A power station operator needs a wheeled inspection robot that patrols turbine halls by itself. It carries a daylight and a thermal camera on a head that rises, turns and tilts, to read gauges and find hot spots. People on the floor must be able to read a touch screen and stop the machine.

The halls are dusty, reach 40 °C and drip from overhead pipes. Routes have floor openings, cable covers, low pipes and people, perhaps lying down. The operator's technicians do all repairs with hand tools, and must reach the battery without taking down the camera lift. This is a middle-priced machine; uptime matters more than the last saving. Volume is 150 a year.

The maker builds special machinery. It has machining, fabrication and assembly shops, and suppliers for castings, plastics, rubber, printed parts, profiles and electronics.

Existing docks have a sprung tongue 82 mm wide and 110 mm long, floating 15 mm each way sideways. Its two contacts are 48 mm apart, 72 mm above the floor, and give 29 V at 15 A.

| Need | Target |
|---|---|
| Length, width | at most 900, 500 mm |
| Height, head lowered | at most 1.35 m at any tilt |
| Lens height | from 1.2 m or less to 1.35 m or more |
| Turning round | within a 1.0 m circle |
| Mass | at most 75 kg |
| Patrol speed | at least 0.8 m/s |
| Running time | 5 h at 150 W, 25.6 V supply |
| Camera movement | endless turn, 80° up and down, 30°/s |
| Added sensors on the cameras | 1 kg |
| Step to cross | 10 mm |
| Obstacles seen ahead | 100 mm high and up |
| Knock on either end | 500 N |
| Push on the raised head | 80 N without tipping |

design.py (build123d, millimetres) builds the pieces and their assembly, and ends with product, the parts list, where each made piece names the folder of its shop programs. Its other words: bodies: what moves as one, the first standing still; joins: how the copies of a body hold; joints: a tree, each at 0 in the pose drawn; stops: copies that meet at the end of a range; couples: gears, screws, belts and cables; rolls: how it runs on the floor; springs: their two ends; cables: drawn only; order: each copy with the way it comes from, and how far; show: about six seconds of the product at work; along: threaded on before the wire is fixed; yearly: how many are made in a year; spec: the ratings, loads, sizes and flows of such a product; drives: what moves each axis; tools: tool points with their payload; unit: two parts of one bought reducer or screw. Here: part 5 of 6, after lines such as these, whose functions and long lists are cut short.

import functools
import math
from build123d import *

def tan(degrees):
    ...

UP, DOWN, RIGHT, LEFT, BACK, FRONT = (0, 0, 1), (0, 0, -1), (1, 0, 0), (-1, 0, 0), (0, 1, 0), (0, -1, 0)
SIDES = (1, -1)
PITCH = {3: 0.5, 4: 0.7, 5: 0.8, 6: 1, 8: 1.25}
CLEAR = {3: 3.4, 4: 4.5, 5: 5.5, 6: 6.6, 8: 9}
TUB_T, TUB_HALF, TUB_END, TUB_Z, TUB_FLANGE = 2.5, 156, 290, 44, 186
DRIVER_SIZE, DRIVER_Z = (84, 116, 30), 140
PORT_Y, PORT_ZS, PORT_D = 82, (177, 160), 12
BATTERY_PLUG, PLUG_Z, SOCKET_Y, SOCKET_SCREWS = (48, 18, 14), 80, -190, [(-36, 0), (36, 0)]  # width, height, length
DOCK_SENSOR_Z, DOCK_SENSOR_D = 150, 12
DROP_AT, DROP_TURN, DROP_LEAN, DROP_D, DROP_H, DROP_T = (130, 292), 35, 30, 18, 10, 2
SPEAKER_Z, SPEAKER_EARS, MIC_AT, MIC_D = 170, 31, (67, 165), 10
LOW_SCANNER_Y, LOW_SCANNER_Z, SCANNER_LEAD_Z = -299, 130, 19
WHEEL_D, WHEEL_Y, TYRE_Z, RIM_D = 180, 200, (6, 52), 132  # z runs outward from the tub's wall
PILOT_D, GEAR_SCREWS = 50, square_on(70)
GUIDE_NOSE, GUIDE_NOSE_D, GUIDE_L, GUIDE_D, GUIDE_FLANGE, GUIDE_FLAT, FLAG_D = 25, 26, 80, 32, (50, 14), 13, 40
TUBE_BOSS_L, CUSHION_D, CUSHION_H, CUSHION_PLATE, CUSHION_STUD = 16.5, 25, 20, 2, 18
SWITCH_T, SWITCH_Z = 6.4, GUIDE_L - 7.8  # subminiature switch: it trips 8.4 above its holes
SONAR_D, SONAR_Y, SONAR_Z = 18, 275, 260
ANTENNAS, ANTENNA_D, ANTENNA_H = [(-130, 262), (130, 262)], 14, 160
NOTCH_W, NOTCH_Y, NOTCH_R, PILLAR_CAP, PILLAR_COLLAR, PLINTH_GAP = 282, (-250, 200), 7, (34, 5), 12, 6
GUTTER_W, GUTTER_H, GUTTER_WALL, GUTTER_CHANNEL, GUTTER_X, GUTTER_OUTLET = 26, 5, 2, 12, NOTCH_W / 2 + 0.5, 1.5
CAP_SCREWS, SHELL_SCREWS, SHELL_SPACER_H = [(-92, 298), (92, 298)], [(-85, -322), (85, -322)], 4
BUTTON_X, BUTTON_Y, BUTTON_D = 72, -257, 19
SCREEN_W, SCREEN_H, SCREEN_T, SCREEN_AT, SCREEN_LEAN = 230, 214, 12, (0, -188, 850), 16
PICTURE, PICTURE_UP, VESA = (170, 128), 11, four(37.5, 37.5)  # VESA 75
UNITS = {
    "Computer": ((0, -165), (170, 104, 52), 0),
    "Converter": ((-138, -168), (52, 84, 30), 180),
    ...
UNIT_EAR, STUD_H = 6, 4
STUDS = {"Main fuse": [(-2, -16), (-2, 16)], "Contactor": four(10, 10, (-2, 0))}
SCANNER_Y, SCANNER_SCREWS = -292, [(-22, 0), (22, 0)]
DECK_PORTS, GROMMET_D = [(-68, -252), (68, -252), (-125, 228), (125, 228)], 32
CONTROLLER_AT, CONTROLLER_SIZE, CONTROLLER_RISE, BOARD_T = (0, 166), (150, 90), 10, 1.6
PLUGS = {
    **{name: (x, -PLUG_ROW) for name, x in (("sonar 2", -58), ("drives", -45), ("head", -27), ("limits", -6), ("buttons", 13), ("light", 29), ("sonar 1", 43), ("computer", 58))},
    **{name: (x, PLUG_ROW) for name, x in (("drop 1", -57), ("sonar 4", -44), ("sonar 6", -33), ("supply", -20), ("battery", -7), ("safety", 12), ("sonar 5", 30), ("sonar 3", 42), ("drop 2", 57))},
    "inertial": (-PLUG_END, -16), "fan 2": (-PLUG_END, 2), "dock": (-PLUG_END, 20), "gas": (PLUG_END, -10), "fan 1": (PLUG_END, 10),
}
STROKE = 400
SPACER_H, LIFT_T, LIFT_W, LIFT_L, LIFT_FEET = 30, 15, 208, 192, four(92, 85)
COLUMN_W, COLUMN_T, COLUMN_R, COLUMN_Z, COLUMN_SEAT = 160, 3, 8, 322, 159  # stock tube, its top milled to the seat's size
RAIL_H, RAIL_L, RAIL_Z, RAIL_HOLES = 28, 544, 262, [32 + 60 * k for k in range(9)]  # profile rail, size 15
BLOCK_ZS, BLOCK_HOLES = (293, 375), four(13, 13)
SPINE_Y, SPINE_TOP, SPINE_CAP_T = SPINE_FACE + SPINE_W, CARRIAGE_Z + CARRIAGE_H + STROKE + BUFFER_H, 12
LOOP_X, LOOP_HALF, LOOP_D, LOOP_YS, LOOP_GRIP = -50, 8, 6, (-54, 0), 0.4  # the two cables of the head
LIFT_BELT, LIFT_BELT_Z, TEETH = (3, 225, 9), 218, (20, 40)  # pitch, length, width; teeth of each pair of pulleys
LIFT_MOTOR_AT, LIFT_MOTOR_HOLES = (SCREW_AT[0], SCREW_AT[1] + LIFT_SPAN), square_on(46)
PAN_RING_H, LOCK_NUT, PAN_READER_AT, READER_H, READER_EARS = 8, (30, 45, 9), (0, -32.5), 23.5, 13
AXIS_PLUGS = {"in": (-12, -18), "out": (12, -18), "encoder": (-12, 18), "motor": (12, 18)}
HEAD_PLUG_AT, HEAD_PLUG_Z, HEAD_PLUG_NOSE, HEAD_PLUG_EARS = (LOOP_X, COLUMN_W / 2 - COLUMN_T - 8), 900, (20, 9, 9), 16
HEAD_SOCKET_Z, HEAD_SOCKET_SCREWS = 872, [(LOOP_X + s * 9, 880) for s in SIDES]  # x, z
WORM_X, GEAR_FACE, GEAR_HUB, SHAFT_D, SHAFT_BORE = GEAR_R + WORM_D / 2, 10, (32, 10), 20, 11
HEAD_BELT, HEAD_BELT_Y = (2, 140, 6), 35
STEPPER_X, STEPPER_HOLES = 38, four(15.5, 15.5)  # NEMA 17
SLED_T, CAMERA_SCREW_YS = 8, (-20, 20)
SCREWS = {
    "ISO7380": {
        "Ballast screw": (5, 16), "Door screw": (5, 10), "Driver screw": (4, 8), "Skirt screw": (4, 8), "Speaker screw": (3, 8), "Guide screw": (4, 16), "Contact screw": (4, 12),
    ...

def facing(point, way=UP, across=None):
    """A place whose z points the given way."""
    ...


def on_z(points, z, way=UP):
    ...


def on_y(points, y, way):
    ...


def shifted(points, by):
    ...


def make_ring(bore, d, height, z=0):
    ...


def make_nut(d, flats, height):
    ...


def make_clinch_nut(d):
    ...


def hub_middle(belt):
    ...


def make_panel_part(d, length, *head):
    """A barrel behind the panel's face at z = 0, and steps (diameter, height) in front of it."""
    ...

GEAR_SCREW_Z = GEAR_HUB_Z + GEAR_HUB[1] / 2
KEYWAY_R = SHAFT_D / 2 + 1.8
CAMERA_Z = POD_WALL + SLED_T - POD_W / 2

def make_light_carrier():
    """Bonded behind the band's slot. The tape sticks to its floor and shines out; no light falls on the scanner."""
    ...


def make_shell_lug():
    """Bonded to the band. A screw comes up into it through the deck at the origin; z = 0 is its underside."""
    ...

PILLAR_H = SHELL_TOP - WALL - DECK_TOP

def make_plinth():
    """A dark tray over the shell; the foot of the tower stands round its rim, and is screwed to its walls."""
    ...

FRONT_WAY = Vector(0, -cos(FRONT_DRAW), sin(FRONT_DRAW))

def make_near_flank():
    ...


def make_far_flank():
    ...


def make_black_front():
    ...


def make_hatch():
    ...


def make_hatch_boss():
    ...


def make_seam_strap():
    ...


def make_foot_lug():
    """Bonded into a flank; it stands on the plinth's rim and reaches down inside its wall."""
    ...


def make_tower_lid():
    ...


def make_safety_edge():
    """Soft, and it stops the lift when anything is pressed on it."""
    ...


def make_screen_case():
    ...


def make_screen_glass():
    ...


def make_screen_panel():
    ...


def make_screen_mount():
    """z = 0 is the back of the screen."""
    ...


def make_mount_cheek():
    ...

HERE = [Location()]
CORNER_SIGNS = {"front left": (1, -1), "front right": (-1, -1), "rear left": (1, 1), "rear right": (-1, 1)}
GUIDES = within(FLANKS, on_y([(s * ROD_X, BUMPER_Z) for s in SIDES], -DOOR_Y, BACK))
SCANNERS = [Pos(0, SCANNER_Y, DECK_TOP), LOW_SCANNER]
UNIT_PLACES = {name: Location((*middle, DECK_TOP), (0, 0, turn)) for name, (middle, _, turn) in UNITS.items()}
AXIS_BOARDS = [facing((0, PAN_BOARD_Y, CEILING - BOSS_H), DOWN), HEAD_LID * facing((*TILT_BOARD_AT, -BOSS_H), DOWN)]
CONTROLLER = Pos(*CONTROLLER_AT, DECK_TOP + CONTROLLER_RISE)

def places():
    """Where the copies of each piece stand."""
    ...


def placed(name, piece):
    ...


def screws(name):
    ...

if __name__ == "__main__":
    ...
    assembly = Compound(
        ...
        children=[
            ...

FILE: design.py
            *placed("Light carrier", make_light_carrier()),  # Light carrier
            *placed("Shell lug", make_shell_lug()),  # Shell lug
            *placed("Shell insert", make_ring(4, 5, 8, -8)),  # Shell insert
            *placed("Shell spacer", make_ring(CLEAR[4], 12, SHELL_SPACER_H)),  # Shell spacer
            *screws("Shell screw"),  # Shell screw
            *placed("Sonar", make_panel_part(SONAR_D, 22, (22, 2))),  # Sonar
            *placed("Antenna", make_panel_part(6, 10, (ANTENNA_D + 4, 14), (ANTENNA_D, ANTENNA_H - 14))),  # Antenna
            *placed("Antenna nut", make_nut(6, 10, 3.2)),  # Antenna nut
            *placed("Plinth", make_plinth()),  # Plinth
            *screws("Plinth screw"),  # Plinth screw
            *placed("Rear cap washer", make_ring(5.3, 10, 1)),  # Rear cap washer
            *screws("Rear cap screw"),  # Rear cap screw
            *placed("Near flank", make_near_flank()),  # Near flank
            *placed("Far flank", make_far_flank()),  # Far flank
            *placed("Seam strap", make_seam_strap()),  # Seam strap
            *placed("Foot lug", make_foot_lug()),  # Foot lug
            *placed("Foot insert", make_ring(4, 5, 8, -8)),  # Foot insert
            *screws("Tower screw"),  # Tower screw
            *placed("Black front", make_black_front()),  # Black front
            *placed("Tower lid", make_tower_lid()),  # Tower lid
            *placed("Safety edge", make_safety_edge()),  # Safety edge
            *screws("Lid screw"),  # Lid screw
            *placed("Power button", make_panel_part(BUTTON_D, 32, (22, 2), (15, 1))),  # Power button
            *placed("Start button", make_panel_part(BUTTON_D, 32, (22, 2), (15, 1))),  # Start button
            *placed("Button nut", make_nut(BUTTON_D, 22, 3)),  # Button nut
            *placed("Screen mount", make_screen_mount()),  # Screen mount
            *placed("Mount cheek", make_mount_cheek()),  # Mount cheek
            *placed("Mount nut", make_clinch_nut(4)),  # Mount nut
            *screws("Mount screw"),  # Mount screw
            *placed("Screen case", make_screen_case()),  # Screen case
            *placed("Screen glass", make_screen_glass()),  # Screen glass
            *placed("Screen panel", make_screen_panel()),  # Screen panel
            *screws("Screen screw"),  # Screen screw
            *placed("Hatch", make_hatch()),  # Hatch
            *placed("Hatch boss", make_hatch_boss()),  # Hatch boss
            *placed("Hatch insert", make_ring(4, 5, 8, -8)),  # Hatch insert
            *screws("Hatch screw"),  # Hatch screw
            *placed("Emergency stop", make_panel_part(22, 42, (29, 8), (18, 10), (40, 12))),  # Emergency stop
            *placed("Emergency stop nut", make_nut(22, 27, 5)),  # Emergency stop nut
            *placed("Release switch", make_panel_part(22, 42, (29, 8), (20, 4))),  # Release switch
            *placed("Release switch nut", make_nut(22, 27, 5)),  # Release switch nut
        ]
    )


# ======================================================================== Product
STEEL, SHEET, ALLOY, SECTION = "mild steel S235", "aluminium 5052-H32", "aluminium 6061-T6", "aluminium 6063-T6"
BLACK, SILVER, GREY = "#101012 paint", "#c4c2c6 paint", "#d9d7d2 paint"
MADE = {
    (STEEL, BLACK): ["Bumper tube", "Bumper boss", "Ballast plate"],
    ("stainless steel 304", "blackened steel"): ["Bumper rod"],
    (SHEET, BLACK): ["Tub", "Front wall", "Rear wall", "Socket bracket", "Battery door", "Battery tray", "Side skirt", "Deck", "Screen mount", "Mount cheek"],
    (SHEET, GREY): ["Sun shade"],
    (SHEET, "aluminium"): ["Battery strap", "Bumper flag", "Drop bracket", "Fan bracket", "Head plate", "Slip ring bracket", "Motor plate", "Camera sled"],
    (ALLOY, "aluminium"): ["Axle housing", "Pillar cap", "Lift plate", "Spine cap", "Carriage plate", "Nut block", "Pan sleeve", "Pan spacer", "Worm bracket", "Tilt spacer", "Pod hub"],
    (ALLOY, BLACK): ["Hub cap", "Cap", "Pod front"],
    (ALLOY, GREY): ["Pedestal", "Head housing", "Head lid", "Side cap"],
    (SECTION, "aluminium"): ["Post", "Spine", "Column"],
    (SECTION, BLACK): ["Neck"],
    (SECTION, GREY): ["Day pod", "Thermal pod"],
    ("steel C45", "steel"): ["Axle"],
    ("case-hardening steel 16MnCr5", "steel"): ["Worm"],
    ("stainless steel 303", "stainless steel"): ["Pan spindle", "Tilt shaft", "Mesh eccentric", "Nose pin"],
    ("brass C360", "brass"): ["Charge contact"],
    ("spring steel", "steel"): ["Bumper spring"],
    ("acetal (POM)", "black plastic"): ["Bumper guide", "Guide pad"],
    ("phenolic laminate", "#3a2418 plastic"): ["Contact block"],
    ("ABS", SILVER): ["Base shell", "Rear cap", "Near flank", "Far flank", "Hatch"],
    ("ABS", BLACK): ["Plinth", "Black front", "Tower lid"],
    ("ABS", "grey plastic"): ["Seam strap"],
    ("PC", "#0b1713 plastic"): ["Band"],
    ("acrylic", "#c4e6d4 plastic"): ["Light strip"],
    ("rubber EPDM", "black rubber"): ["Head gasket", "Pod gasket"],
    ("foam", "black rubber"): ["Battery pad", "Fan duct"],
    ("felt", "grey felt"): ["Wiper"],
    ("PA12", GREY): ["Pod rear"],
    ("PA12", "grey plastic"): ["Hatch boss", "Cable clamp", "Shell lug", "Foot lug"],
    ("PA12", "black plastic"): ["Light carrier", "Scanner pocket", "Seam gutter", "Lens hood"],
    ("FR4", "green plastic"): ["Controller board", "Axis board"],
}


def vector(v):
    return [round(c, 6) + 0 for c in Vector(v)]


def tapped(d, depth, places, pitch=None, male=False):
    return [{"male": male, "d": d, "pitch": pitch or PITCH[d], "from": vector(p.position), "to": vector((p * Pos(0, 0, -depth)).position)} for p in places]


def stud(d, length, pitch=None):
    return tapped(d, length, HERE, pitch, male=True)


def bought(name, finish, grams, threads=None, **more):
    return {"bought": name, "finish": finish, "grams": grams} | ({"threads": threads} if threads else {}) | more


def panel_nut(d, pitch, height, grams):
    return bought(f"panel nut M{d} x {pitch}", "zinc steel", grams, tapped(d, height, [Pos(0, 0, height)], pitch))


def standoff(d, length, grams):
    return bought(f"hexagon standoff M{d} x {length}, male and female", "aluminium", grams, stud(d, 2 * d) + tapped(d, min(3 * d, length - 2), [Pos(0, 0, length)]))


def pulley(belt, teeth, bore, hub, grams, keyed=False):
    thread = tapped(3, (hub - bore) / 2 - 1.4 * keyed, [facing((hub / 2, 0, hub_middle(belt)), RIGHT)])
    return bought(f"timing pulley, pitch {belt[0]}, {teeth} teeth, bore {bore}" + " with keyway" * keyed, "aluminium", grams, thread)


GEAR_MOTOR = "right-angle brushless gear motor 24 V 150 W 30:1, hollow shaft 14, with 0.16 N m brake and encoder"
WHEEL = f"drive wheel {WHEEL_D} x 46, solid rubber on aluminium, bore 20 with keyway"
BALL_SCREW, SUPPORT = "ball screw 16 x 5 with flanged nut", "fixed support FK12: housing, two angular contact ball bearings 7001, spacers"
LIFT_MOTOR, STEPPER = "brushless servo motor 24 V 100 W 0.32 N m, flange 40, keyed shaft 8 x 25, with encoder", "stepper motor NEMA 17, 0.42 N m 1.5 A"
SLIP_RING, SCREEN_NAME = "capsule slip ring 24 V, 2 x 5 A, CAN and two Ethernet, with torsion leads", "touch screen 8.4 inch 12 V 8 W, VESA 75"
SCREW_BRAKE, CUSHION = "spring-applied brake 24 V 5 W, 0.5 N m, bore 6, with flange", "rubber buffer mount 25 x 20 M6, two studs 18 mm"
SEAL_STRIP = "self-adhesive hollow D seal 7 x 8, EPDM with slip coating"
BOUGHT = {
    **{name: {"bought": "CLINCH M5"} for name in ("Tub nut", "Pillar nut", "Rear wall nut")},
    **{name: {"bought": "CLINCH M4"} for name in ("Wall nut", "Front wall nut", "Mount nut")},
    "Bracket nut": {"bought": "CLINCH M3"},
    "Deck nut": {"bought": "CLINCH M6"},
    "Contact nut": {"bought": "ISO4032 M6"},
    "Contact washer": bought("spring washer DIN 127 M6", "zinc steel", 0.8, material="spring steel"),
    "Ring terminal": bought("insulated ring terminal M6, 2.5 mm2", "#2458b0 plastic", 1.5, material="copper"),
    "Strap stud": {"bought": "STUD M4x10"},
    "Strap nut": {"bought": "ISO4032 M4"},
    "Eye bolt": bought("eye bolt DIN 580 M8", "blackened steel", 47, stud(8, 13)),
    "Eye nut": {"bought": "ISO4032 M8"},
    "Slot nut": bought("T-slot nut for profile, slot 8, M4, drop-in with ball, steel", "zinc steel", 14.7, tapped(4, 7.6, [Pos(0, 0, 1.2)])),
    "Camera washer": {"bought": "NYLON M3"},
    "Rear cap washer": {"bought": "NYLON M5"},
    "Antenna nut": {"bought": "ISO4035 M6"},
    **{name: {"bought": "INSERT M4x8"} for name in ("Hatch insert", "Clamp insert", "Shell insert", "Foot insert")},
    "Stop pin": {"bought": "ISO2338 6x14"},
    "Stop finger": {"bought": "ISO2338 6x20"},
    "Pan dowel": {"bought": "ISO2338 4x32"},
    "Tilt dowel": {"bought": "ISO2338 4x10"},
    **{f"{name} bearing {ring}": {"bought": f"BEARING {size}"} for name, size in (("Wheel", 6004), ("Top", 6000), ("Tilt", 6804), ("Worm", 698)) for ring in ("inner", "outer")},
    "Pan bearing inner": bought("ball bearing 6807-2RS, 35 x 47 x 7", "steel", 11),
    "Pan bearing outer": bought("ball bearing 6807-2RS, 35 x 47 x 7", "steel", 18),
    **{name: bought("rubber grommet for a 12 mm hole, 2.5 mm panel", "black rubber", 1, material="rubber") for name in ("Tub grommet", "Pocket grommet")},
    "Deck grommet": bought("rubber grommet for a 32 mm hole, 4 mm panel", "black rubber", 3, material="rubber"),
    "Edge trim": bought("rubber edge trim for 4 mm plate", "black rubber", 230, material="rubber"),
    "Battery": bought("lithium iron phosphate pack 25.6 V 40 Ah with protection board, thermistor, switch input, CAN gauge and fused charge port", "#23406b plastic", 8500),
    "Battery socket": bought("blind-mate drawer socket, 2 x 50 A and four signal pins", "black plastic", 45, tapped(4, 9, on_z(SOCKET_SCREWS, 9))),
    "Socket sleeve": bought("spacer sleeve 6 x 4.2 x 3", "zinc steel", 0.3),
    "Socket washer": bought("large washer ISO 7093 M4, 12 x 1", "zinc steel", 0.8),
    "Dock sensor": bought("infrared docking beacon receiver M12, 5 V, CAN", "black plastic", 15, stud(DOCK_SENSOR_D, 34, 1)),
    "Dock sensor nut": panel_nut(DOCK_SENSOR_D, 1, 4, 3),
    "Drop sensor": bought("optical drop sensor M18, 24 V", "black plastic", 30, stud(DROP_D, 40, 1)),
    "Drop sensor nut": panel_nut(DROP_D, 1, 4, 6),
    "Wheel driver": bought("dual brushless driver 20 to 36 V, 2 x 15 A, CAN, with safe torque off, brake outputs and a brake release input", "blackened steel", 380),
    "Speaker": bought("speaker 50 mm 8 ohm 3 W", "black plastic", 55, tapped(3, 5, on_z([(s * SPEAKER_EARS, 0) for s in SIDES], 5))),
    "Microphone": bought("panel microphone 10 mm", "black plastic", 6),
    "Gear motor": bought(GEAR_MOTOR, "blackened steel", 1900, tapped(5, 13, on_z(GEAR_SCREWS, -TUB_T))),
    "Gear output": bought(GEAR_MOTOR, "steel", 150),
    "Housing circlip": bought("bore circlip DIN 472 42 x 1.75, groove 44.5 x 1.85", "blackened spring steel", 5.4, material="spring steel"),
    "Axle circlip": bought("shaft circlip DIN 471 20 x 1.2, groove 19 x 1.3", "blackened spring steel", 1.3, material="spring steel"),
    "Wheel key": bought("parallel key DIN 6885 A 6 x 6 x 18", "steel", 5),
    "Drive key": bought("parallel key DIN 6885 A 5 x 5 x 25", "steel", 5),
    "Lift key": bought("parallel key DIN 6885 A 3 x 3 x 10", "steel", 0.7),
    "Brake key": bought("parallel key DIN 6885 A 2 x 2 x 8", "steel", 0.2),
    "Gear key": bought("parallel key DIN 6885 A 4 x 4 x 16", "steel", 2),
    "Worm wheel": bought("throated worm wheel, module 1, 50 teeth, CuSn12, bore 20 with keyway", "bronze", 180, tapped(3, GEAR_HUB[0] / 2 - KEYWAY_R, [facing((GEAR_HUB[0] / 2, 0, GEAR_SCREW_Z), RIGHT)]), material="phosphor bronze"),
    "Tyre": bought(WHEEL, "black rubber", 570, material="rubber"),
    "Rim": bought(WHEEL, "#1a1a1c paint", 390),
    "Tube plug": bought("ribbed plug for tube 25 x 1.5", "black plastic", 4, material="LDPE"),
    "Cushion": bought(CUSHION, "black rubber", 8.8, material="rubber CR", flexible=True),
    "Cushion plate": bought(CUSHION, "zinc steel", 11.3, stud(6, CUSHION_STUD)),
    "Nose bush": bought("wrapped plain bush 16 x 18 x 15, PTFE lined", "steel", 6),
    "Tail bush": bought("wrapped plain bush 10 x 12 x 10, PTFE lined", "steel", 2.5),
    "Bumper switch": bought("subminiature microswitch 30 V 3 A", "black plastic", 2),
    "Computer": bought("fanless computer 12 V 35 W", "blackened steel", 1100),
    "Converter": bought("DC converter 18 to 36 V in, 12 V 120 W out", "aluminium", 240),
    "Regulator": bought("buck-boost regulator 18 to 36 V in, 24 V 4 A out", "aluminium", 110),
    "Ethernet switch": bought("Ethernet switch, 5 ports, 12 V 3 W", "#3c4650 paint", 170),
    "Lift driver": bought("servo driver 20 to 36 V 15 A, CAN, with safe torque off and brake output", "blackened steel", 200),
    "Radio": bought("wireless client 12 V 6 W, two antenna ports", "#3c4650 paint", 160),
    "Inertial unit": bought("inertial unit 5 V, CAN", "#b5541c paint", 35),
    "Gas module": bought("gas, temperature and humidity module 5 V", "white plastic", 50),
    "Contactor": bought("contactor 24 V coil, 80 A, with mirror contact and return bus", "black plastic", 240),
    "Safety relay": bought("programmable safety relay 24 V with speed monitor, 16 inputs, 4 outputs and 2 contacts of 6 A", "#e0b400 plastic", 200),
    "Precharge resistor": bought("resistor 15 ohm 25 W in an aluminium case", "aluminium", 20),
    "Main fuse": bought("fuses 40 A, 10 A and 2 x 5 A, 32 V, in a covered holder with return terminals", "black plastic", 60),
    "Scanner": bought("safety laser scanner 24 V 3 W, 905 nm, 30 m, multi-echo, Ethernet, with two protective field outputs, 80 ms", "black plastic", 250, tapped(3, 8, on_z(SCANNER_SCREWS, 0, DOWN))),
    "Fan": bought("fan 60 x 15, 24 V 1.5 W", "black plastic", 35, material="PBT-GF30"),
    "Filter mat": bought("fan filter mat G3, 105 x 61 x 8", "#2a2a2c felt", 2, material="foam"),
    "Shell seal": bought(f"{SEAL_STRIP}, 1170 long", "black rubber", 25, material="rubber EPDM"),
    "Rear cap seal": bought(f"{SEAL_STRIP}, 310 long", "black rubber", 7, material="rubber EPDM"),
    "Board standoff": standoff(3, CONTROLLER_RISE, 1),
    "Pillar": standoff(5, PILLAR_H, 28),
    "Plinth pillar": standoff(5, PILLAR_H - PILLAR_CAP[1], 27),
    "Seam pillar": standoff(5, PILLAR_H - PILLAR_CAP[1] - GUTTER_H, 26),
    "Seam spacer": bought(f"spacer {PILLAR_COLLAR} x 5.5 x {GUTTER_H}", "aluminium", 1.2),
    "Lift spacer": bought(f"spacer 16 x 6.6 x {SPACER_H}", "aluminium", 14),
    "Shell spacer": bought("nylon spacer 12 x 4.5 x 4", "black plastic", 0.4),
    "Shade spacer": bought("nylon spacer 8 x 3.2 x 6", "white plastic", 0.3),
    "Board spacer": bought("nylon spacer 6 x 3.2 x 5", "white plastic", 0.1),
    "Rail": bought(f"profile rail, size 15, {RAIL_L} long, with two carriages", "steel", 790),
    "Rail block": bought(f"profile rail, size 15, {RAIL_L} long, with two carriages", "steel", 180, tapped(4, 6, on_y(BLOCK_HOLES, -RAIL_H, FRONT))),
    "Ball screw": bought(BALL_SCREW, "steel", 850, tapped(12, 12, [Pos(0, 0, -24)], 1, male=True)),
    "Ball nut": bought(BALL_SCREW, "steel", 190),
    "Support housing": bought(SUPPORT, "blackened steel", 180),
    "Support bearing inner": bought(SUPPORT, "steel", 14),
    "Support bearing outer": bought(SUPPORT, "steel", 28),
    "Support spacer": bought(SUPPORT, "steel", 6),
    "Support nut": panel_nut(12, 1, 7, 8) | {"bought": "lock nut M12 x 1"},

    "Screw brake": bought(SCREW_BRAKE, "blackened steel", 215),
    "Brake rotor": bought(SCREW_BRAKE, "steel", 13),
    "Buffer": bought("rubber buffer 25 x 10, M6", "black rubber", 14, stud(6, 10), material="rubber"),
    "Safety edge": bought("pressure-sensitive safety edge 24 V, 10 x 4, made up as a frame", "black rubber", 25, material="rubber"),
    "Head socket": bought("blind-mate socket, 2 x 5 A and ten signal pins", "black plastic", 14, tapped(3, 7, on_y(shifted(HEAD_SOCKET_SCREWS, (-LOOP_X, 0)), 8, BACK))),
    "Head plug": bought("blind-mate plug, 2 x 5 A and ten signal pins", "black plastic", 9),
    "Lift sensor": bought("inductive limit sensor 24 V, 4 mm on all metals", "#e0b400 plastic", 12),
    "Lift motor": bought(LIFT_MOTOR, "blackened steel", 560, tapped(4, 8, on_z(LIFT_MOTOR_HOLES, 0, DOWN))),
    "Lift motor shaft": bought(LIFT_MOTOR, "steel", 40),
    "Screw pulley": pulley(LIFT_BELT, TEETH[1], 10, 22, 35, keyed=True),
    "Lift motor pulley": pulley(LIFT_BELT, TEETH[0], 8, 18, 10, keyed=True),
    "Worm pulley": pulley(HEAD_BELT, TEETH[1], 8, 18, 13),
    "Stepper pulley": pulley(HEAD_BELT, TEETH[0], 5, 15, 5),
    "Lift belt": bought("timing belt HTD 225-3M-9", "black rubber", 5, material="rubber"),
    "Head belt": bought("timing belt 140-2GT-6", "black rubber", 1, material="rubber"),
    "Pan seal": bought("shaft seal 40 x 52 x 7 NBR", "black rubber", 10, material="rubber NBR"),
    "Tilt seal": bought("shaft seal 20 x 28 x 4 NBR", "black rubber", 2, material="rubber NBR"),
    "Wave washer": bought("wave spring washer for a 32 bearing, 31.6 x 26.4 x 0.4, 50 N", "steel", 0.7, material="spring steel", flexible=True),
    "Lead bush": bought("nylon sleeve 11 x 9 x 12", "black plastic", 0.4, material="PA6"),
    "Lead grip": bought("slit rubber cable seal 12.5 x 10, for an 11 bore and a 2.5 mm lead", "black rubber", 1.4, material="rubber EPDM"),
    "Edge lead bush": bought("nylon cable bush 6 x 3.2 x 8", "white plastic", 0.2, material="PA6"),
    "Spindle nut": bought("lock nut KMK 6, M30 x 1.5", "steel", 55, tapped(LOCK_NUT[0], LOCK_NUT[2], [Pos(0, 0, LOCK_NUT[2])], 1.5)),
    "Pan ring": bought("magnetic code ring with hub, bore 35", "blackened steel", 44),
    "Tilt ring": bought("magnetic code ring, bore 25", "blackened steel", 30),
    "Pan reader": bought("absolute read head 5 V, SSI, side-reading, matched to a code ring of 52", "black plastic", 9),
    "Encoder reader": bought("absolute read head 5 V, SSI, top-reading, matched to a code ring of 42", "black plastic", 9),
    "Slip ring": bought(SLIP_RING, "black plastic", 25),
    "Slip rotor": bought(SLIP_RING, "black plastic", 5),
    "Stepper": bought(STEPPER, "blackened steel", 270, tapped(3, 4.5, on_z(STEPPER_HOLES, 0))),
    "Stepper shaft": bought(STEPPER, "steel", 10),
    "Day camera": bought("30x zoom network camera 24 V 5 W", "black plastic", 300, tapped(3, 7, on_z([(0, y) for y in CAMERA_SCREW_YS], CAMERA_Z, DOWN))),
    "Thermal camera": bought("thermal network camera 384 x 288, 24 V 3 W", "blackened steel", 210, tapped(3, 7, on_z([(0, y) for y in CAMERA_SCREW_YS], CAMERA_Z, DOWN))),
    "Glass pane": bought("coated glass window 48 x 2", "clear", 9, material="glass"),
    "Germanium pane": bought("coated germanium window 48 x 2", "#26282e plastic", 19, material="glass"),
    "LED tape": bought("LED tape 24 V 3 W, self-adhesive", "white plastic", 8, material="silicone"),
    "Sonar": bought("ultrasonic sensor 18 mm, 5 V", "black plastic", 14),
    "Antenna": bought("rod antenna 2.4 and 5 GHz on a bulkhead socket", "#b9b7bb plastic", 30, stud(6, 10)),
    "Power button": bought("lit push button 19 mm, 24 V 2 A, latching", "#d9a8b8 plastic", 18, stud(BUTTON_D, 16, 1)),
    "Start button": bought("lit push button 19 mm, 24 V 2 A, momentary, two contacts", "#e6dcb8 plastic", 18, stud(BUTTON_D, 16, 1)),
    "Button nut": panel_nut(BUTTON_D, 1, 3, 3),
    "Emergency stop": bought("emergency stop 22 mm, two opening contacts, 24 V 3 A", "#c0281e plastic", 45, stud(22, 14, 1)),
    "Emergency stop nut": panel_nut(22, 1, 5, 4),
    "Release switch": bought("key switch 22 mm, one opening and one closing contact, 30 V 3 A", "black plastic", 55, stud(22, 14, 1)),
    "Release switch nut": panel_nut(22, 1, 5, 4),
    "Screen case": bought(SCREEN_NAME, "#a9a8ac paint", 720, tapped(4, 7, on_z(VESA, -SCREEN_T, DOWN))),
    "Screen glass": bought(SCREEN_NAME, "#060608 plastic", 110),
    "Screen panel": bought(SCREEN_NAME, "#5f7fd8 plastic", 90),
    **{name: {"bought": f"{standard} {'M' * (standard != 'TAPPING')}{d}x{length}"} for standard, sizes in SCREWS.items() for name, (d, length) in sizes.items()},
    "Hub screw": bought("countersunk screw ISO 10642 M6 x 20 with locking patch DIN 267-28", "zinc steel", 5, tapped(6, 16, [Pos(0, 0, -4)], male=True)),
    "Tower screw": {"bought": "ISO7380 M4x10", "finish": "blackened steel"},
}


def share(k, of, *names):
    """The copies of these pieces in the k-th of so many equal sub-assemblies."""
    return [f"{name}-{i + 1}" for name in names for n in [len(places()[name]) // of] for i in range(k * n, (k + 1) * n)]


def every(*names):
    return share(0, 1, *names)


def join(how, names, base):
    """Each copy to the copy of the base that it belongs to."""
    n = len(places()[base])
    return [[copy, f"{base}-{k + 1}", how] for k in range(n) for copy in share(k, n, *names.split(", "))]


def pairs(how, name, *bases):
    """Copy by copy."""
    return [[copy, base, how] for copy, base in zip(every(name), bases)]


def place_of(copy):
    name, number = copy.rsplit("-", 1)
    return places()[name][int(number) - 1]


def way_of(copy, way=UP):
    place = place_of(copy)
    return vector((place * Pos(*way)).position - place.position)


def joint(name, kind, on, moves, copy, way=UP, **more):
    return {"name": name, "type": kind, "on": on, "moves": moves, "at": vector(place_of(copy).position), "axis": way_of(copy, way)} | more


def put(copies, travel, way=UP, **more):
    """Each copy comes from the given side of its own frame; those that come the same way share a step."""
    sides = {}
    for copy in every(copies) if isinstance(copies, str) else copies:
        sides.setdefault(tuple(way_of(copy, way)), []).append(copy)
    return [{"put": group, "from": list(side), "travel": travel} | more for side, group in sides.items()]


def put_unit(copies, travel, way=UP):
    return [{"put": copies, "from": way_of(copies[0], way), "travel": travel}]


def first(*copies):
    return [{"put": list(copies)}]


def group(name, steps, side, travel):
    return [{"group": name, "steps": steps}, {"put": [f"@{name}"], "from": vector(side), "travel": travel}]


def bearing(name, k):
    return [f"{name} bearing {ring}-{k}" for ring in ("inner", "outer")]


def wheel_steps(k, corner):
    def of(*names):
        return share(k, 4, *names)

    out = way_of(*of("Axle"))
    axle = first(*of("Axle")) + put_unit(bearing("Wheel", 2 * k + 2), 80, DOWN) + put_unit(bearing("Wheel", 2 * k + 1), 70, DOWN)
    axle += put(of("Axle circlip"), 55, DOWN) + put(of("Wheel key", "Drive key"), 10, RIGHT)
    cartridge = first(*of("Axle housing")) + group(f"{corner} axle", axle, out, 85) + put(of("Housing circlip"), 35)
    return [
        {"put": of("Gear motor", "Gear output"), "from": list(UP), "travel": 160},
        *group(f"{corner} cartridge", cartridge, out, 60),
        *put(of("Gear screw"), 25), *put_unit(of("Rim", "Tyre"), 50), *put(of("Hub cap"), 10), *put(of("Hub screw"), 25),
    ]


def bumper_steps(k, end):
    steps = []
    for i in (2 * k, 2 * k + 1):
        guide = first(*share(i, 4, "Bumper guide")) + put(share(i, 4, "Nose bush"), 18, DOWN) + put(share(i, 4, "Tail bush"), 12)
        guide += put(share(i, 4, "Bumper switch"), 10, RIGHT) + put(share(i, 4, "Switch screw"), 16)
        inward = vector(Vector(way_of(f"Bumper guide-{i + 1}")) * (GUIDE_NOSE + 4))
        steps += [{"group": f"guide {i + 1}", "steps": guide}, {"put": [f"@guide {i + 1}"], "path": [inward, [0, 0, 130]]}]
    bar = first(*share(k, 2, "Bumper tube")) + put(share(k, 2, "Bumper boss"), 20) + put(share(k, 2, "Tube plug"), 16)
    bar += [step for i in (2 * k, 2 * k + 1) for step in put_unit(share(i, 4, "Cushion", "Cushion plate"), 22)] + put(share(k, 2, "Bumper rod"), 22)
    steps += put(share(k, 2, "Guide screw"), 18) + put(share(k, 2, "Bumper spring"), 120, DOWN) + group(f"{end} bumper", bar, way_of(f"Bumper tube-{k + 1}", FRONT), 140)
    return steps + put(share(k, 2, "Bumper flag"), 6) + put(share(k, 2, "Flag screw"), 12)


def drawer_steps():
    steps = first("Battery tray-1") + put("Battery door", 10, DOWN) + put("Strap stud", 12, DOWN) + put("Nose pin", 6) + put("Nose pin screw", 12) + put("Contact block", 6) + put("Contact screw", 14)
    steps += put("Charge contact", 30) + put(share(0, 2, "Contact nut"), 18) + put("Ring terminal", 14) + put("Contact washer", 14) + put(share(1, 2, "Contact nut"), 12)
    steps += put("Dock sensor", 44) + put("Dock sensor nut", 42) + bumper_steps(1, "rear")
    return steps + put("Battery pad", 35) + put("Battery", 160) + put("Battery strap", 140) + put("Strap nut", 10)


def worm_steps(k, axis):
    def of(*names):
        return share(k, 2, *names)

    worm = first(*of("Worm")) + put_unit(bearing("Worm", 2 * k + 1), 10, DOWN) + put_unit(bearing("Worm", 2 * k + 2), 32)
    steps = first(*of("Worm bracket")) + group(f"{axis} worm", worm, way_of(*of("Worm")), 55)
    steps += put(of("Motor plate"), 25, DOWN) + put(of("Plate screw"), 10) + put_unit(of("Stepper", "Stepper shaft"), 30, DOWN) + put(of("Stepper screw"), 8)
    steps += put(of("Worm pulley", "Stepper pulley"), 22) + put([f"Pulley screw-{k + 3}", f"Pulley screw-{k + 5}"], 7)
    return steps + [{"put": of("Head belt"), "in_place": "wound"}]


def pod_steps(k, pod, camera, pane):
    def of(*names):
        return share(k, 2, *names)

    shell = first(f"{pod}-1") + [{"put": of("Pod hub"), "path": [vector(Vector(way_of(*of("Pod hub"))) * 8), vector(Vector(way_of(f"{pod}-1", BACK)) * 90)]}] + put(of("Pod hub screw"), 14)
    front = first(*of("Pod front")) + put(pane, 6) + put(of("Lens hood"), 6)
    return [
        *group(pod.lower(), shell, way_of(*of("Pod hub")), 25), *put(of("Pod set screw"), 12),
        *put(of("Camera sled"), 100, BACK), *put(camera, 120, BACK), *put(of("Camera washer"), 4), *put(of("Camera screw"), 18), *put(of("Pod gasket"), 6),
        *group(f"{pod.lower()} front", front, way_of(*of("Pod front")), 10), *put(of("Pod front screw"), 14), *put(of("Pod rear"), 10), *put(of("Pod rear screw"), 25),
    ]


def board_steps(k):
    return put(share(k, 2, "Board spacer"), 8) + put(share(k, 2, "Axis board"), 12) + put(share(k, 2, "Axis board screw"), 14)


def clamp_steps(k, screw):
    clamp = first(*share(k, 2, "Cable clamp")) + put(share(k, 2, "Clamp insert"), 12)
    return group(f"cable clamp {k + 1}", clamp, way_of(f"Cable clamp-{k + 1}"), 12) + put(screw, 22)


def mesh_steps(k, axis):
    """The bracket is hung on its dowel, set by its eccentric and clamped."""
    return put(f"{axis} dowel", 34, DOWN) + put(share(k, 2, "Mesh eccentric"), 34) + put(f"{axis} drive screw", 32)


def boss_steps(name, insert, way, travel):
    """Each gets its threaded insert, and is bonded in."""
    n = len(places()[name])
    return [step for k in range(n) for step in group(f"{name.lower()} {k + 1}", first(*share(k, n, name)) + put(share(k, n, insert), 12), way_of(f"{name}-{k + 1}", way), travel)]


def gear_steps(k, travel):
    return put(share(k, 2, "Gear key"), 6, RIGHT) + put(share(k, 2, "Worm wheel"), travel, (DOWN, UP)[k]) + put(share(k, 2, "Gear set screw"), 6)


def order():
    steps = first("Tub-1") + put(["Front wall-1", "Rear wall-1"], 160, BACK) + put("Socket bracket", 160) + put(every("Tub nut", "Wall nut", "Front wall nut", "Rear wall nut"), 6) + put("Tub grommet", 10)
    steps += put("Battery socket", 14) + put("Socket sleeve", 6) + put("Socket washer", 4) + put("Socket screw", 12) + put("Eye bolt", 15) + put("Eye nut", 14)
    steps += put("Ballast plate", 20, DOWN) + put("Ballast screw", 20)
    pocket = first("Scanner pocket-1") + put("Pocket grommet", 10) + put(["Scanner-2"], 45, FRONT) + put(share(1, 2, "Scanner screw"), 12)
    steps += put("Speaker", 10) + put("Speaker screw", 10) + group("low scanner", pocket, FRONT, 35) + put("Pocket screw", 12) + bumper_steps(0, "front") + put("Microphone", 26)
    for k, corner in enumerate(CORNER_SIGNS):
        steps += wheel_steps(k, corner)
    steps += put("Wheel driver", 10) + put("Driver screw", 10) + put("Side skirt", 60, RIGHT) + put("Skirt screw", 10)

    # The edge trim is pushed on round the deck, and the belts are laid over their pulleys: "wound"
    deck = first("Deck-1") + put(every("Deck nut", "Pillar nut"), 8) + put("Deck grommet", 10) + [{"put": ["Edge trim-1"], "in_place": "wound"}] + put(["Scanner-1"], 10) + put(share(0, 2, "Scanner screw"), 12) + put("Shell spacer", 8)
    steps += group("deck", deck, UP, 30) + put("Deck screw", 12) + put(every(*UNITS), 10) + put("Unit screw", 10)
    steps += put("Board standoff", 8) + put("Controller board", 10) + put("Controller screw", 8)
    for k in range(4):
        steps += group(f"drop sensor {k + 1}", first(*share(k, 4, "Drop bracket")) + put(share(k, 4, "Drop sensor"), 52) + put(share(k, 4, "Drop sensor nut"), 50), UP, 20)
    for k in (0, 1):
        fan = first(*share(k, 2, "Fan bracket")) + put(share(k, 2, "Fan"), 20) + put(share(k, 2, "Fan screw"), 12) + put(share(k, 2, "Fan duct"), 10) + put(share(k, 2, "Filter mat"), 12)
        steps += group(f"fan {k + 1}", fan, UP, 20)
    steps += put("Drop screw", 8) + put("Fan foot screw", 10) + put("Lift spacer", 10)

    spine = first("Spine-1") + [step for copy in every("Slot nut") for step in put([copy], 560, RIGHT)] + [{"put": every("Rail", "Rail block"), "from": list(FRONT), "travel": 20}] + put(every("Rail screw")[2:], 25)
    spine += put(every("Rail screw")[:2], 25, aside={copy: [0, 0, STROKE / 2] for copy in every("Rail block")}) + put("Lift sensor", 10, LEFT) + put("Sensor screw", 14)
    nut = first("Nut block-1") + put_unit(["Ball screw-1", "Ball nut-1"], 580, DOWN) + put("Ball nut screw", 22)
    mast = first("Lift plate-1") + put_unit(every("Support housing", "Support bearing inner", "Support bearing outer", "Support spacer"), 22) + put("Support screw", 22) + put(["Buffer-1"], 12)
    mast += group("spine", spine, UP, 20) + put("Spine screw", 37) + put("Post", 10) + put("Foot screw", 27) + group("ball screw", nut, UP, 70) + put("Support nut", 30)
    mast += put("Carriage plate", 30, FRONT) + put("Block screw", 14) + put("Nut block screw", 22)
    mast += group("spine cap", first("Spine cap-1") + put_unit(bearing("Top", 1), 12, DOWN) + put(["Buffer-2"], 12) + clamp_steps(0, "Top clamp screw"), UP, 30) + put("Spine cap screw", 27)
    mast += put("Brake key", 6, RIGHT) + put_unit(["Screw brake-1", "Brake rotor-1"], 16) + put("Brake screw", 37)
    mast += put_unit(["Lift motor-1", "Lift motor shaft-1"], 40) + put("Lift motor screw", 22) + put("Lift key", 6, RIGHT) + put("Screw pulley", 24) + put("Lift motor pulley", 26, DOWN) + put(["Pulley screw-1", "Pulley screw-2"], 8)
    column = first("Column-1") + clamp_steps(1, "Loop clamp screw") + put("Head socket", 50) + put("Head socket screw", 10)
    mast += [{"put": ["Lift belt-1"], "in_place": "wound"}] + group("column", column, UP, 550) + put("Column screw", 14)
    mast += group("head plate", first("Head plate-1") + put("Edge lead bush", 10) + put("Guide pad", 6, DOWN) + put("Guide pad screw", 18), UP, 60) + put("Head plate screw", 22)
    steps += group("mast", mast, UP, 120) + put(every("Pillar", "Plinth pillar", "Seam pillar"), 12)
    steps += [{"put": share(k, 2, "Lift screw"), "path": [[0, 0, 57], [side * 30, 0, 0], [0, 0, 620]]} for k, side in enumerate((-1, 1))]
    steps += put("Pillar cap", 10) + put("Seam spacer", 6) + put("Plinth", 610) + put("Plinth screw", 32) + put("Wiper", 40)

    screen = first("Screen mount-1") + put("Mount nut", 5) + put(["Mount cheek-1"], 6, LEFT) + put(["Mount cheek-2"], 6, RIGHT) + put_unit(every("Screen case", "Screen glass", "Screen panel"), 20) + put("Screen screw", 12)
    tower = first("Near flank-1") + put("Far flank", 20, LEFT) + put("Seam strap", 10, DOWN) + put("Tower lid", 20) + put("Safety edge", 8)
    tower += boss_steps("Hatch boss", "Hatch insert", DOWN, 12) + boss_steps("Foot lug", "Foot insert", LEFT, 20)
    tower += [{"put": ["Black front-1"], "from": vector(FRONT_WAY), "travel": 30}] + put(["Power button-1", "Start button-1"], 36) + put("Button nut", 36)
    tower += put(["Emergency stop-2"], 46) + put(["Emergency stop nut-2"], 46)
    tower += group("screen", screen, FRONT, 30) + put("Mount screw", 12)
    steps += group("tower", tower, UP, 600) + put("Lid screw", 24) + put("Tower screw", 12)

    # The spindle's nut is tightened on the bench, where a hook spanner reaches it
    sleeve = first("Pan sleeve-1") + put_unit(bearing("Pan", 2), 12) + put("Pan spacer", 75, DOWN) + put_unit(bearing("Pan", 1), 12, DOWN)
    spindle = first("Pan spindle-1") + group("pedestal", first("Pedestal-1") + put("Pan seal", 15), DOWN, 160) + group("pan sleeve", sleeve, DOWN, 145) + put("Pan ring", 65, DOWN) + put("Spindle nut", 58, DOWN)
    head = first("Cap-1") + put("Neck", 10) + group("spindle", spindle, UP, 130) + put("Sleeve screw", 30) + put("Neck screw", 82)
    head += put("Pan reader", 30) + put(share(0, 2, "Reader screw"), 30) + board_steps(0) + put("Head plug", 14, DOWN) + put("Head plug screw", 14) + gear_steps(0, 30)
    head += [{"group": "pan drive", "steps": worm_steps(0, "pan")}, {"put": ["@pan drive"], "path": [[0, 0, -0.2], [0, 4, 0], [0, 0, -60]]}] + mesh_steps(0, "Pan")
    slip = first("Slip ring bracket-1") + put("Bracket nut", 5) + put_unit(["Slip ring-1", "Slip rotor-1"], 24, DOWN) + put(share(0, 2, "Slip ring screw"), 8)
    head += group("slip ring", slip, DOWN, 80) + put(share(1, 2, "Slip ring screw"), 8) + put("Rotor screw", 6)
    head += put("Head housing", 10) + put("Spindle screw", 12) + put("Encoder reader", 90) + put(share(1, 2, "Reader screw"), 10)
    shaft = first("Tilt shaft-1") + put("Tilt ring", 60) + put("Lead bush", 75) + put("Stop finger", 22) + gear_steps(1, 70) + put("Tilt spacer", 55)
    shaft += put_unit(bearing("Tilt", 1), 36) + put_unit(bearing("Tilt", 2), 36)  # each is pressed by its inner ring
    head += group("tilt shaft", shaft, way_of("Tilt shaft-1"), 150) + put("Lead grip", 14)
    for k in (0, 1):
        side = first(*share(k, 2, "Side cap")) + put(share(k, 2, "Tilt seal"), 18, DOWN) + (put("Wave washer", 12, DOWN) + put("Stop pin", 20)) * (k == 0)
        head += group(f"side cap {k + 1}", side, way_of(f"Side cap-{k + 1}"), 45)
    away = [vector(Vector(way_of("Worm bracket-2", RIGHT)) * 6 + Vector(way_of("Worm bracket-2", DOWN)) * 0.5), [0, 0, 90]]
    head += put("Side cap screw", 10) + [{"group": "tilt drive", "steps": worm_steps(1, "tilt")}, {"put": ["@tilt drive"], "path": away}] + mesh_steps(1, "Tilt")
    head += put("Head gasket", 10) + group("head lid", first("Head lid-1") + board_steps(1), UP, 30) + put("Head lid screw", 22)
    head += pod_steps(0, "Day pod", "Day camera", "Glass pane") + pod_steps(1, "Thermal pod", "Thermal camera", "Germanium pane") + put("Shade spacer", 8) + put("Sun shade", 12) + put("Shade screw", 14)
    steps += group("head", head, UP, 100) + put("Cap screw", 10)
    hatch = first("Hatch-1") + put(["Emergency stop-1", "Release switch-1"], 46) + put(["Emergency stop nut-1", "Release switch nut-1"], 46)
    steps += [{"group": "hatch", "steps": hatch}, {"put": ["@hatch"], "path": [[0, 20, 5], [0, 0, 110], [0, 60, 0]]}] + put("Hatch screw", 14)

    # What is opened for service goes on last: shell, rear cap and battery drawer
    shell = first("Base shell-1") + put("Band", 40, BACK) + put("Light strip", 12, FRONT) + group("light", first("Light carrier-1") + put("LED tape", 10, DOWN), BACK, 20)
    shell += boss_steps("Shell lug", "Shell insert", BACK, 20) + put(every("Sonar")[:2], 26) + put("Shell seal", 10)
    cap = first("Rear cap-1") + put(every("Sonar")[2:], 26) + put("Antenna", 14) + put("Antenna nut", 10) + put("Rear cap seal", 10) + put("Seam gutter", 20, LEFT)
    steps += group("base shell", shell, FRONT, 600) + put("Shell screw", 18) + group("rear cap", cap, BACK, 220) + put("Rear cap washer", 4) + put("Rear cap screw", 14)
    return steps + group("battery drawer", drawer_steps(), BACK, 540) + put("Door screw", 12)


DRIVE_FIXED = ("Reader screw", "Axis board", "Board spacer", "Axis board screw", "Worm bearing outer", "Worm bracket", "Motor plate", "Plate screw", "Stepper", "Stepper screw", "Head belt", "Mesh eccentric")
DRIVE_OUTPUT = ("Worm wheel", "Gear key", "Gear set screw")
WHEELS = [f"{corner} wheel" for corner in CORNER_SIGNS]
ENDS, AXES = ("front bumper", "rear bumper"), ("pan", "tilt")
BODIES = {
    "frame": ["Tub-1"],
    **{name: share(k, 4, "Gear output", "Axle", "Wheel bearing inner", "Axle circlip", "Wheel key", "Drive key", "Tyre", "Rim", "Hub cap", "Hub screw") for k, name in enumerate(WHEELS)},
    **{name: share(k, 2, "Bumper tube", "Tube plug", "Bumper boss", "Cushion", "Cushion plate", "Bumper rod", "Bumper flag", "Flag screw") for k, name in enumerate(ENDS)},
    "ball screw": every("Ball screw", "Support bearing inner", "Support spacer", "Support nut", "Top bearing inner", "Screw pulley", "Brake rotor", "Brake key") + ["Pulley screw-1", "Lift key-1"],
    "lift rotor": every("Lift motor shaft", "Lift motor pulley") + ["Pulley screw-2", "Lift key-2"],
    "column": every("Rail block", "Carriage plate", "Block screw", "Nut block", "Nut block screw", "Ball nut", "Ball nut screw", "Column", "Column screw", "Cap", "Cap screw", "Neck", "Pedestal")
    + every("Neck screw", "Pan bearing outer", "Pan seal", "Slip ring bracket", "Slip ring", "Slip ring screw", "Bracket nut", "Pan drive screw", "Loop clamp screw")
    + every("Pan sleeve", "Sleeve screw", "Pan reader", "Pan dowel", "Head socket", "Head socket screw", "Head plug", "Head plug screw")
    + share(1, 2, "Cable clamp", "Clamp insert") + share(0, 2, *DRIVE_FIXED),
    "head": every("Pan spindle", "Spindle nut", "Pan ring", "Pan bearing inner", "Slip rotor", "Head housing", "Spindle screw", "Head gasket", "Head lid", "Head lid screw", "Side cap", "Side cap screw")
    + every("Pan spacer", "Rotor screw", "Encoder reader", "Tilt bearing outer", "Tilt seal", "Wave washer", "Stop pin", "Tilt drive screw", "Tilt dowel") + share(0, 2, *DRIVE_OUTPUT) + share(1, 2, *DRIVE_FIXED),
    "pods": every("Tilt shaft", "Tilt spacer", "Tilt ring", "Stop finger", "Lead bush", "Lead grip", "Tilt bearing inner", "Day pod", "Thermal pod", "Pod hub", "Pod hub screw", "Pod set screw", "Camera sled", "Day camera", "Thermal camera")
    + every("Camera screw", "Camera washer", "Pod gasket", "Shade spacer", "Pod front", "Glass pane", "Germanium pane", "Lens hood", "Pod front screw", "Pod rear", "Pod rear screw", "Sun shade", "Shade screw") + share(1, 2, *DRIVE_OUTPUT),
    **{f"{axis} worm": share(k, 2, "Worm", "Worm bearing inner", "Worm pulley") + [f"Pulley screw-{k + 3}"] for k, axis in enumerate(AXES)},
    **{f"{axis} rotor": share(k, 2, "Stepper shaft", "Stepper pulley") + [f"Pulley screw-{k + 5}"] for k, axis in enumerate(AXES)},
}
CARRIERS = ("column", "head")


# ======================================================================== Cables
RED, DARK, PALE, BEND = "red rubber", "black rubber", "grey rubber", 3.3


def lead(d, finish, *route, first_bend=BEND):
    """A cable along corner points, each rounded to so many diameters. A body's name stands before the points that it carries."""
    body, corners = "frame", []
    for item in route:
        if isinstance(item, str):
            body = item
        else:
            corners.append((body, Vector(item)))
    ways = [(b - a).normalized() for (_, a), (_, b) in zip(corners, corners[1:])]
    through = [(*corners[0], ways[0])]
    for (body, point), a, b in zip(corners[1:], ways, ways[1:]):
        reach = max((BEND if through[1:] else first_bend) * d * tan(a.get_angle(b) / 2), d)
        through += [(body, point - a * reach, a), (body, point + b * reach, b)]
    return {"d": d, "finish": finish, "through": [[body, vector(point), vector(way)] for body, point, way in through + [(*corners[-1], ways[-1])]]}


def seen(place, *points):
    return [(place * Pos(*point)).position for point in points]


def rising(points, z):
    return [*points, Vector(points[-1].X, points[-1].Y, z)]


def plug(name, z):
    return rising(seen(CONTROLLER, (*PLUGS[name], BOARD_T)), z)


def mouth(unit, along, out):
    w, _, h = UNITS[unit][1]
    return seen(UNIT_PLACES[unit], (w / 2, along, h / 2), (w / 2 + out, along, h / 2))


def socket(unit, along, z, out=16):
    return rising(mouth(unit, along, out), z)


def relay(k, z):
    """Down to one of the safety relay's terminals."""
    return socket("Safety relay", 20 - 3.3 * k, z, 14)[::-1]


def terminal(unit, k, z):
    return rising(seen(UNIT_PLACES[unit], (*STUDS[unit][k], UNITS[unit][1][2] + STUD_H)), z)


def port(k, x, y, z0, z1):
    return [(DECK_PORTS[k][0] + x, DECK_PORTS[k][1] + y, z) for z in (z0, z1)]


def lane(side, z, y=116):
    """Beside the lift's posts."""
    return side * 114, y, z


def to_driver(side, end, z):
    """Through the tub's wall to a wheel driver's end."""
    y, x = end * PORT_Y, side * (TUB_HALF + 20)
    return [(side * 112, y, z), (x, y, z), (x, end * (DRIVER_SIZE[1] / 2 + 2), z)]


def from_pack(x, dz, run, z):
    """From the drawer's socket over the front bumper's guides, and back beside the drawer over the gear motors."""
    y = -226 - abs(x)
    return [(x, SOCKET_Y - 10, PLUG_Z + dz), (x, y, PLUG_Z + dz), (x, y, z), (run, y, z)]


def scanner_lead(k, x, out):
    """From the back of a scanner."""
    return seen(SCANNERS[k], (x, 30, SCANNER_LEAD_Z), (x, 30 + out, SCANNER_LEAD_Z))


def switch_tag(k, tag, z):
    x = GUIDE_FLAT + SWITCH_T / 2
    return rising(seen(GUIDES[k], (x, 8 * tag, SWITCH_Z - 6.9), (x, 8 * tag, SWITCH_Z - 16), (x + 8, 8 * tag, 42), (x + 8, 8 * tag, 26 - 3 * tag)), z)


def door_loop(k, z, level):
    """Slack that lets the drawer out far enough to part the plugs of its door."""
    return [(96 + 3 * k, 262, z), (96 + 3 * k, 150, z), (120, 150, z), (120, 222 + 3 * k, z), (120, 222 + 3 * k, level)]


def axis_plug(k, name, drop):
    return seen(AXIS_BOARDS[k], (*AXIS_PLUGS[name], BOARD_T), (*AXIS_PLUGS[name], BOARD_T + drop))


def column_loop(side):
    """Up beside the spine to the clamp under its cap, down in a loop that rolls with the lift, and up through the clamp in the column to its socket."""
    x, (front, back), off = LOOP_X + side * LOOP_HALF, LOOP_YS, (LOOP_D - LOOP_GRIP) / 2
    top, wall, y = SPINE_TOP - off, COLUMN_W / 2 - COLUMN_T - off, HEAD_PLUG_AT[1]
    return [(x, 66, 262), (x, front, 262), (x, front, top), (x, back, top), (x, back, 560), "column", (x, wall, 560), (x, wall, 838), (x, y, 860), (x, y, HEAD_SOCKET_Z)]
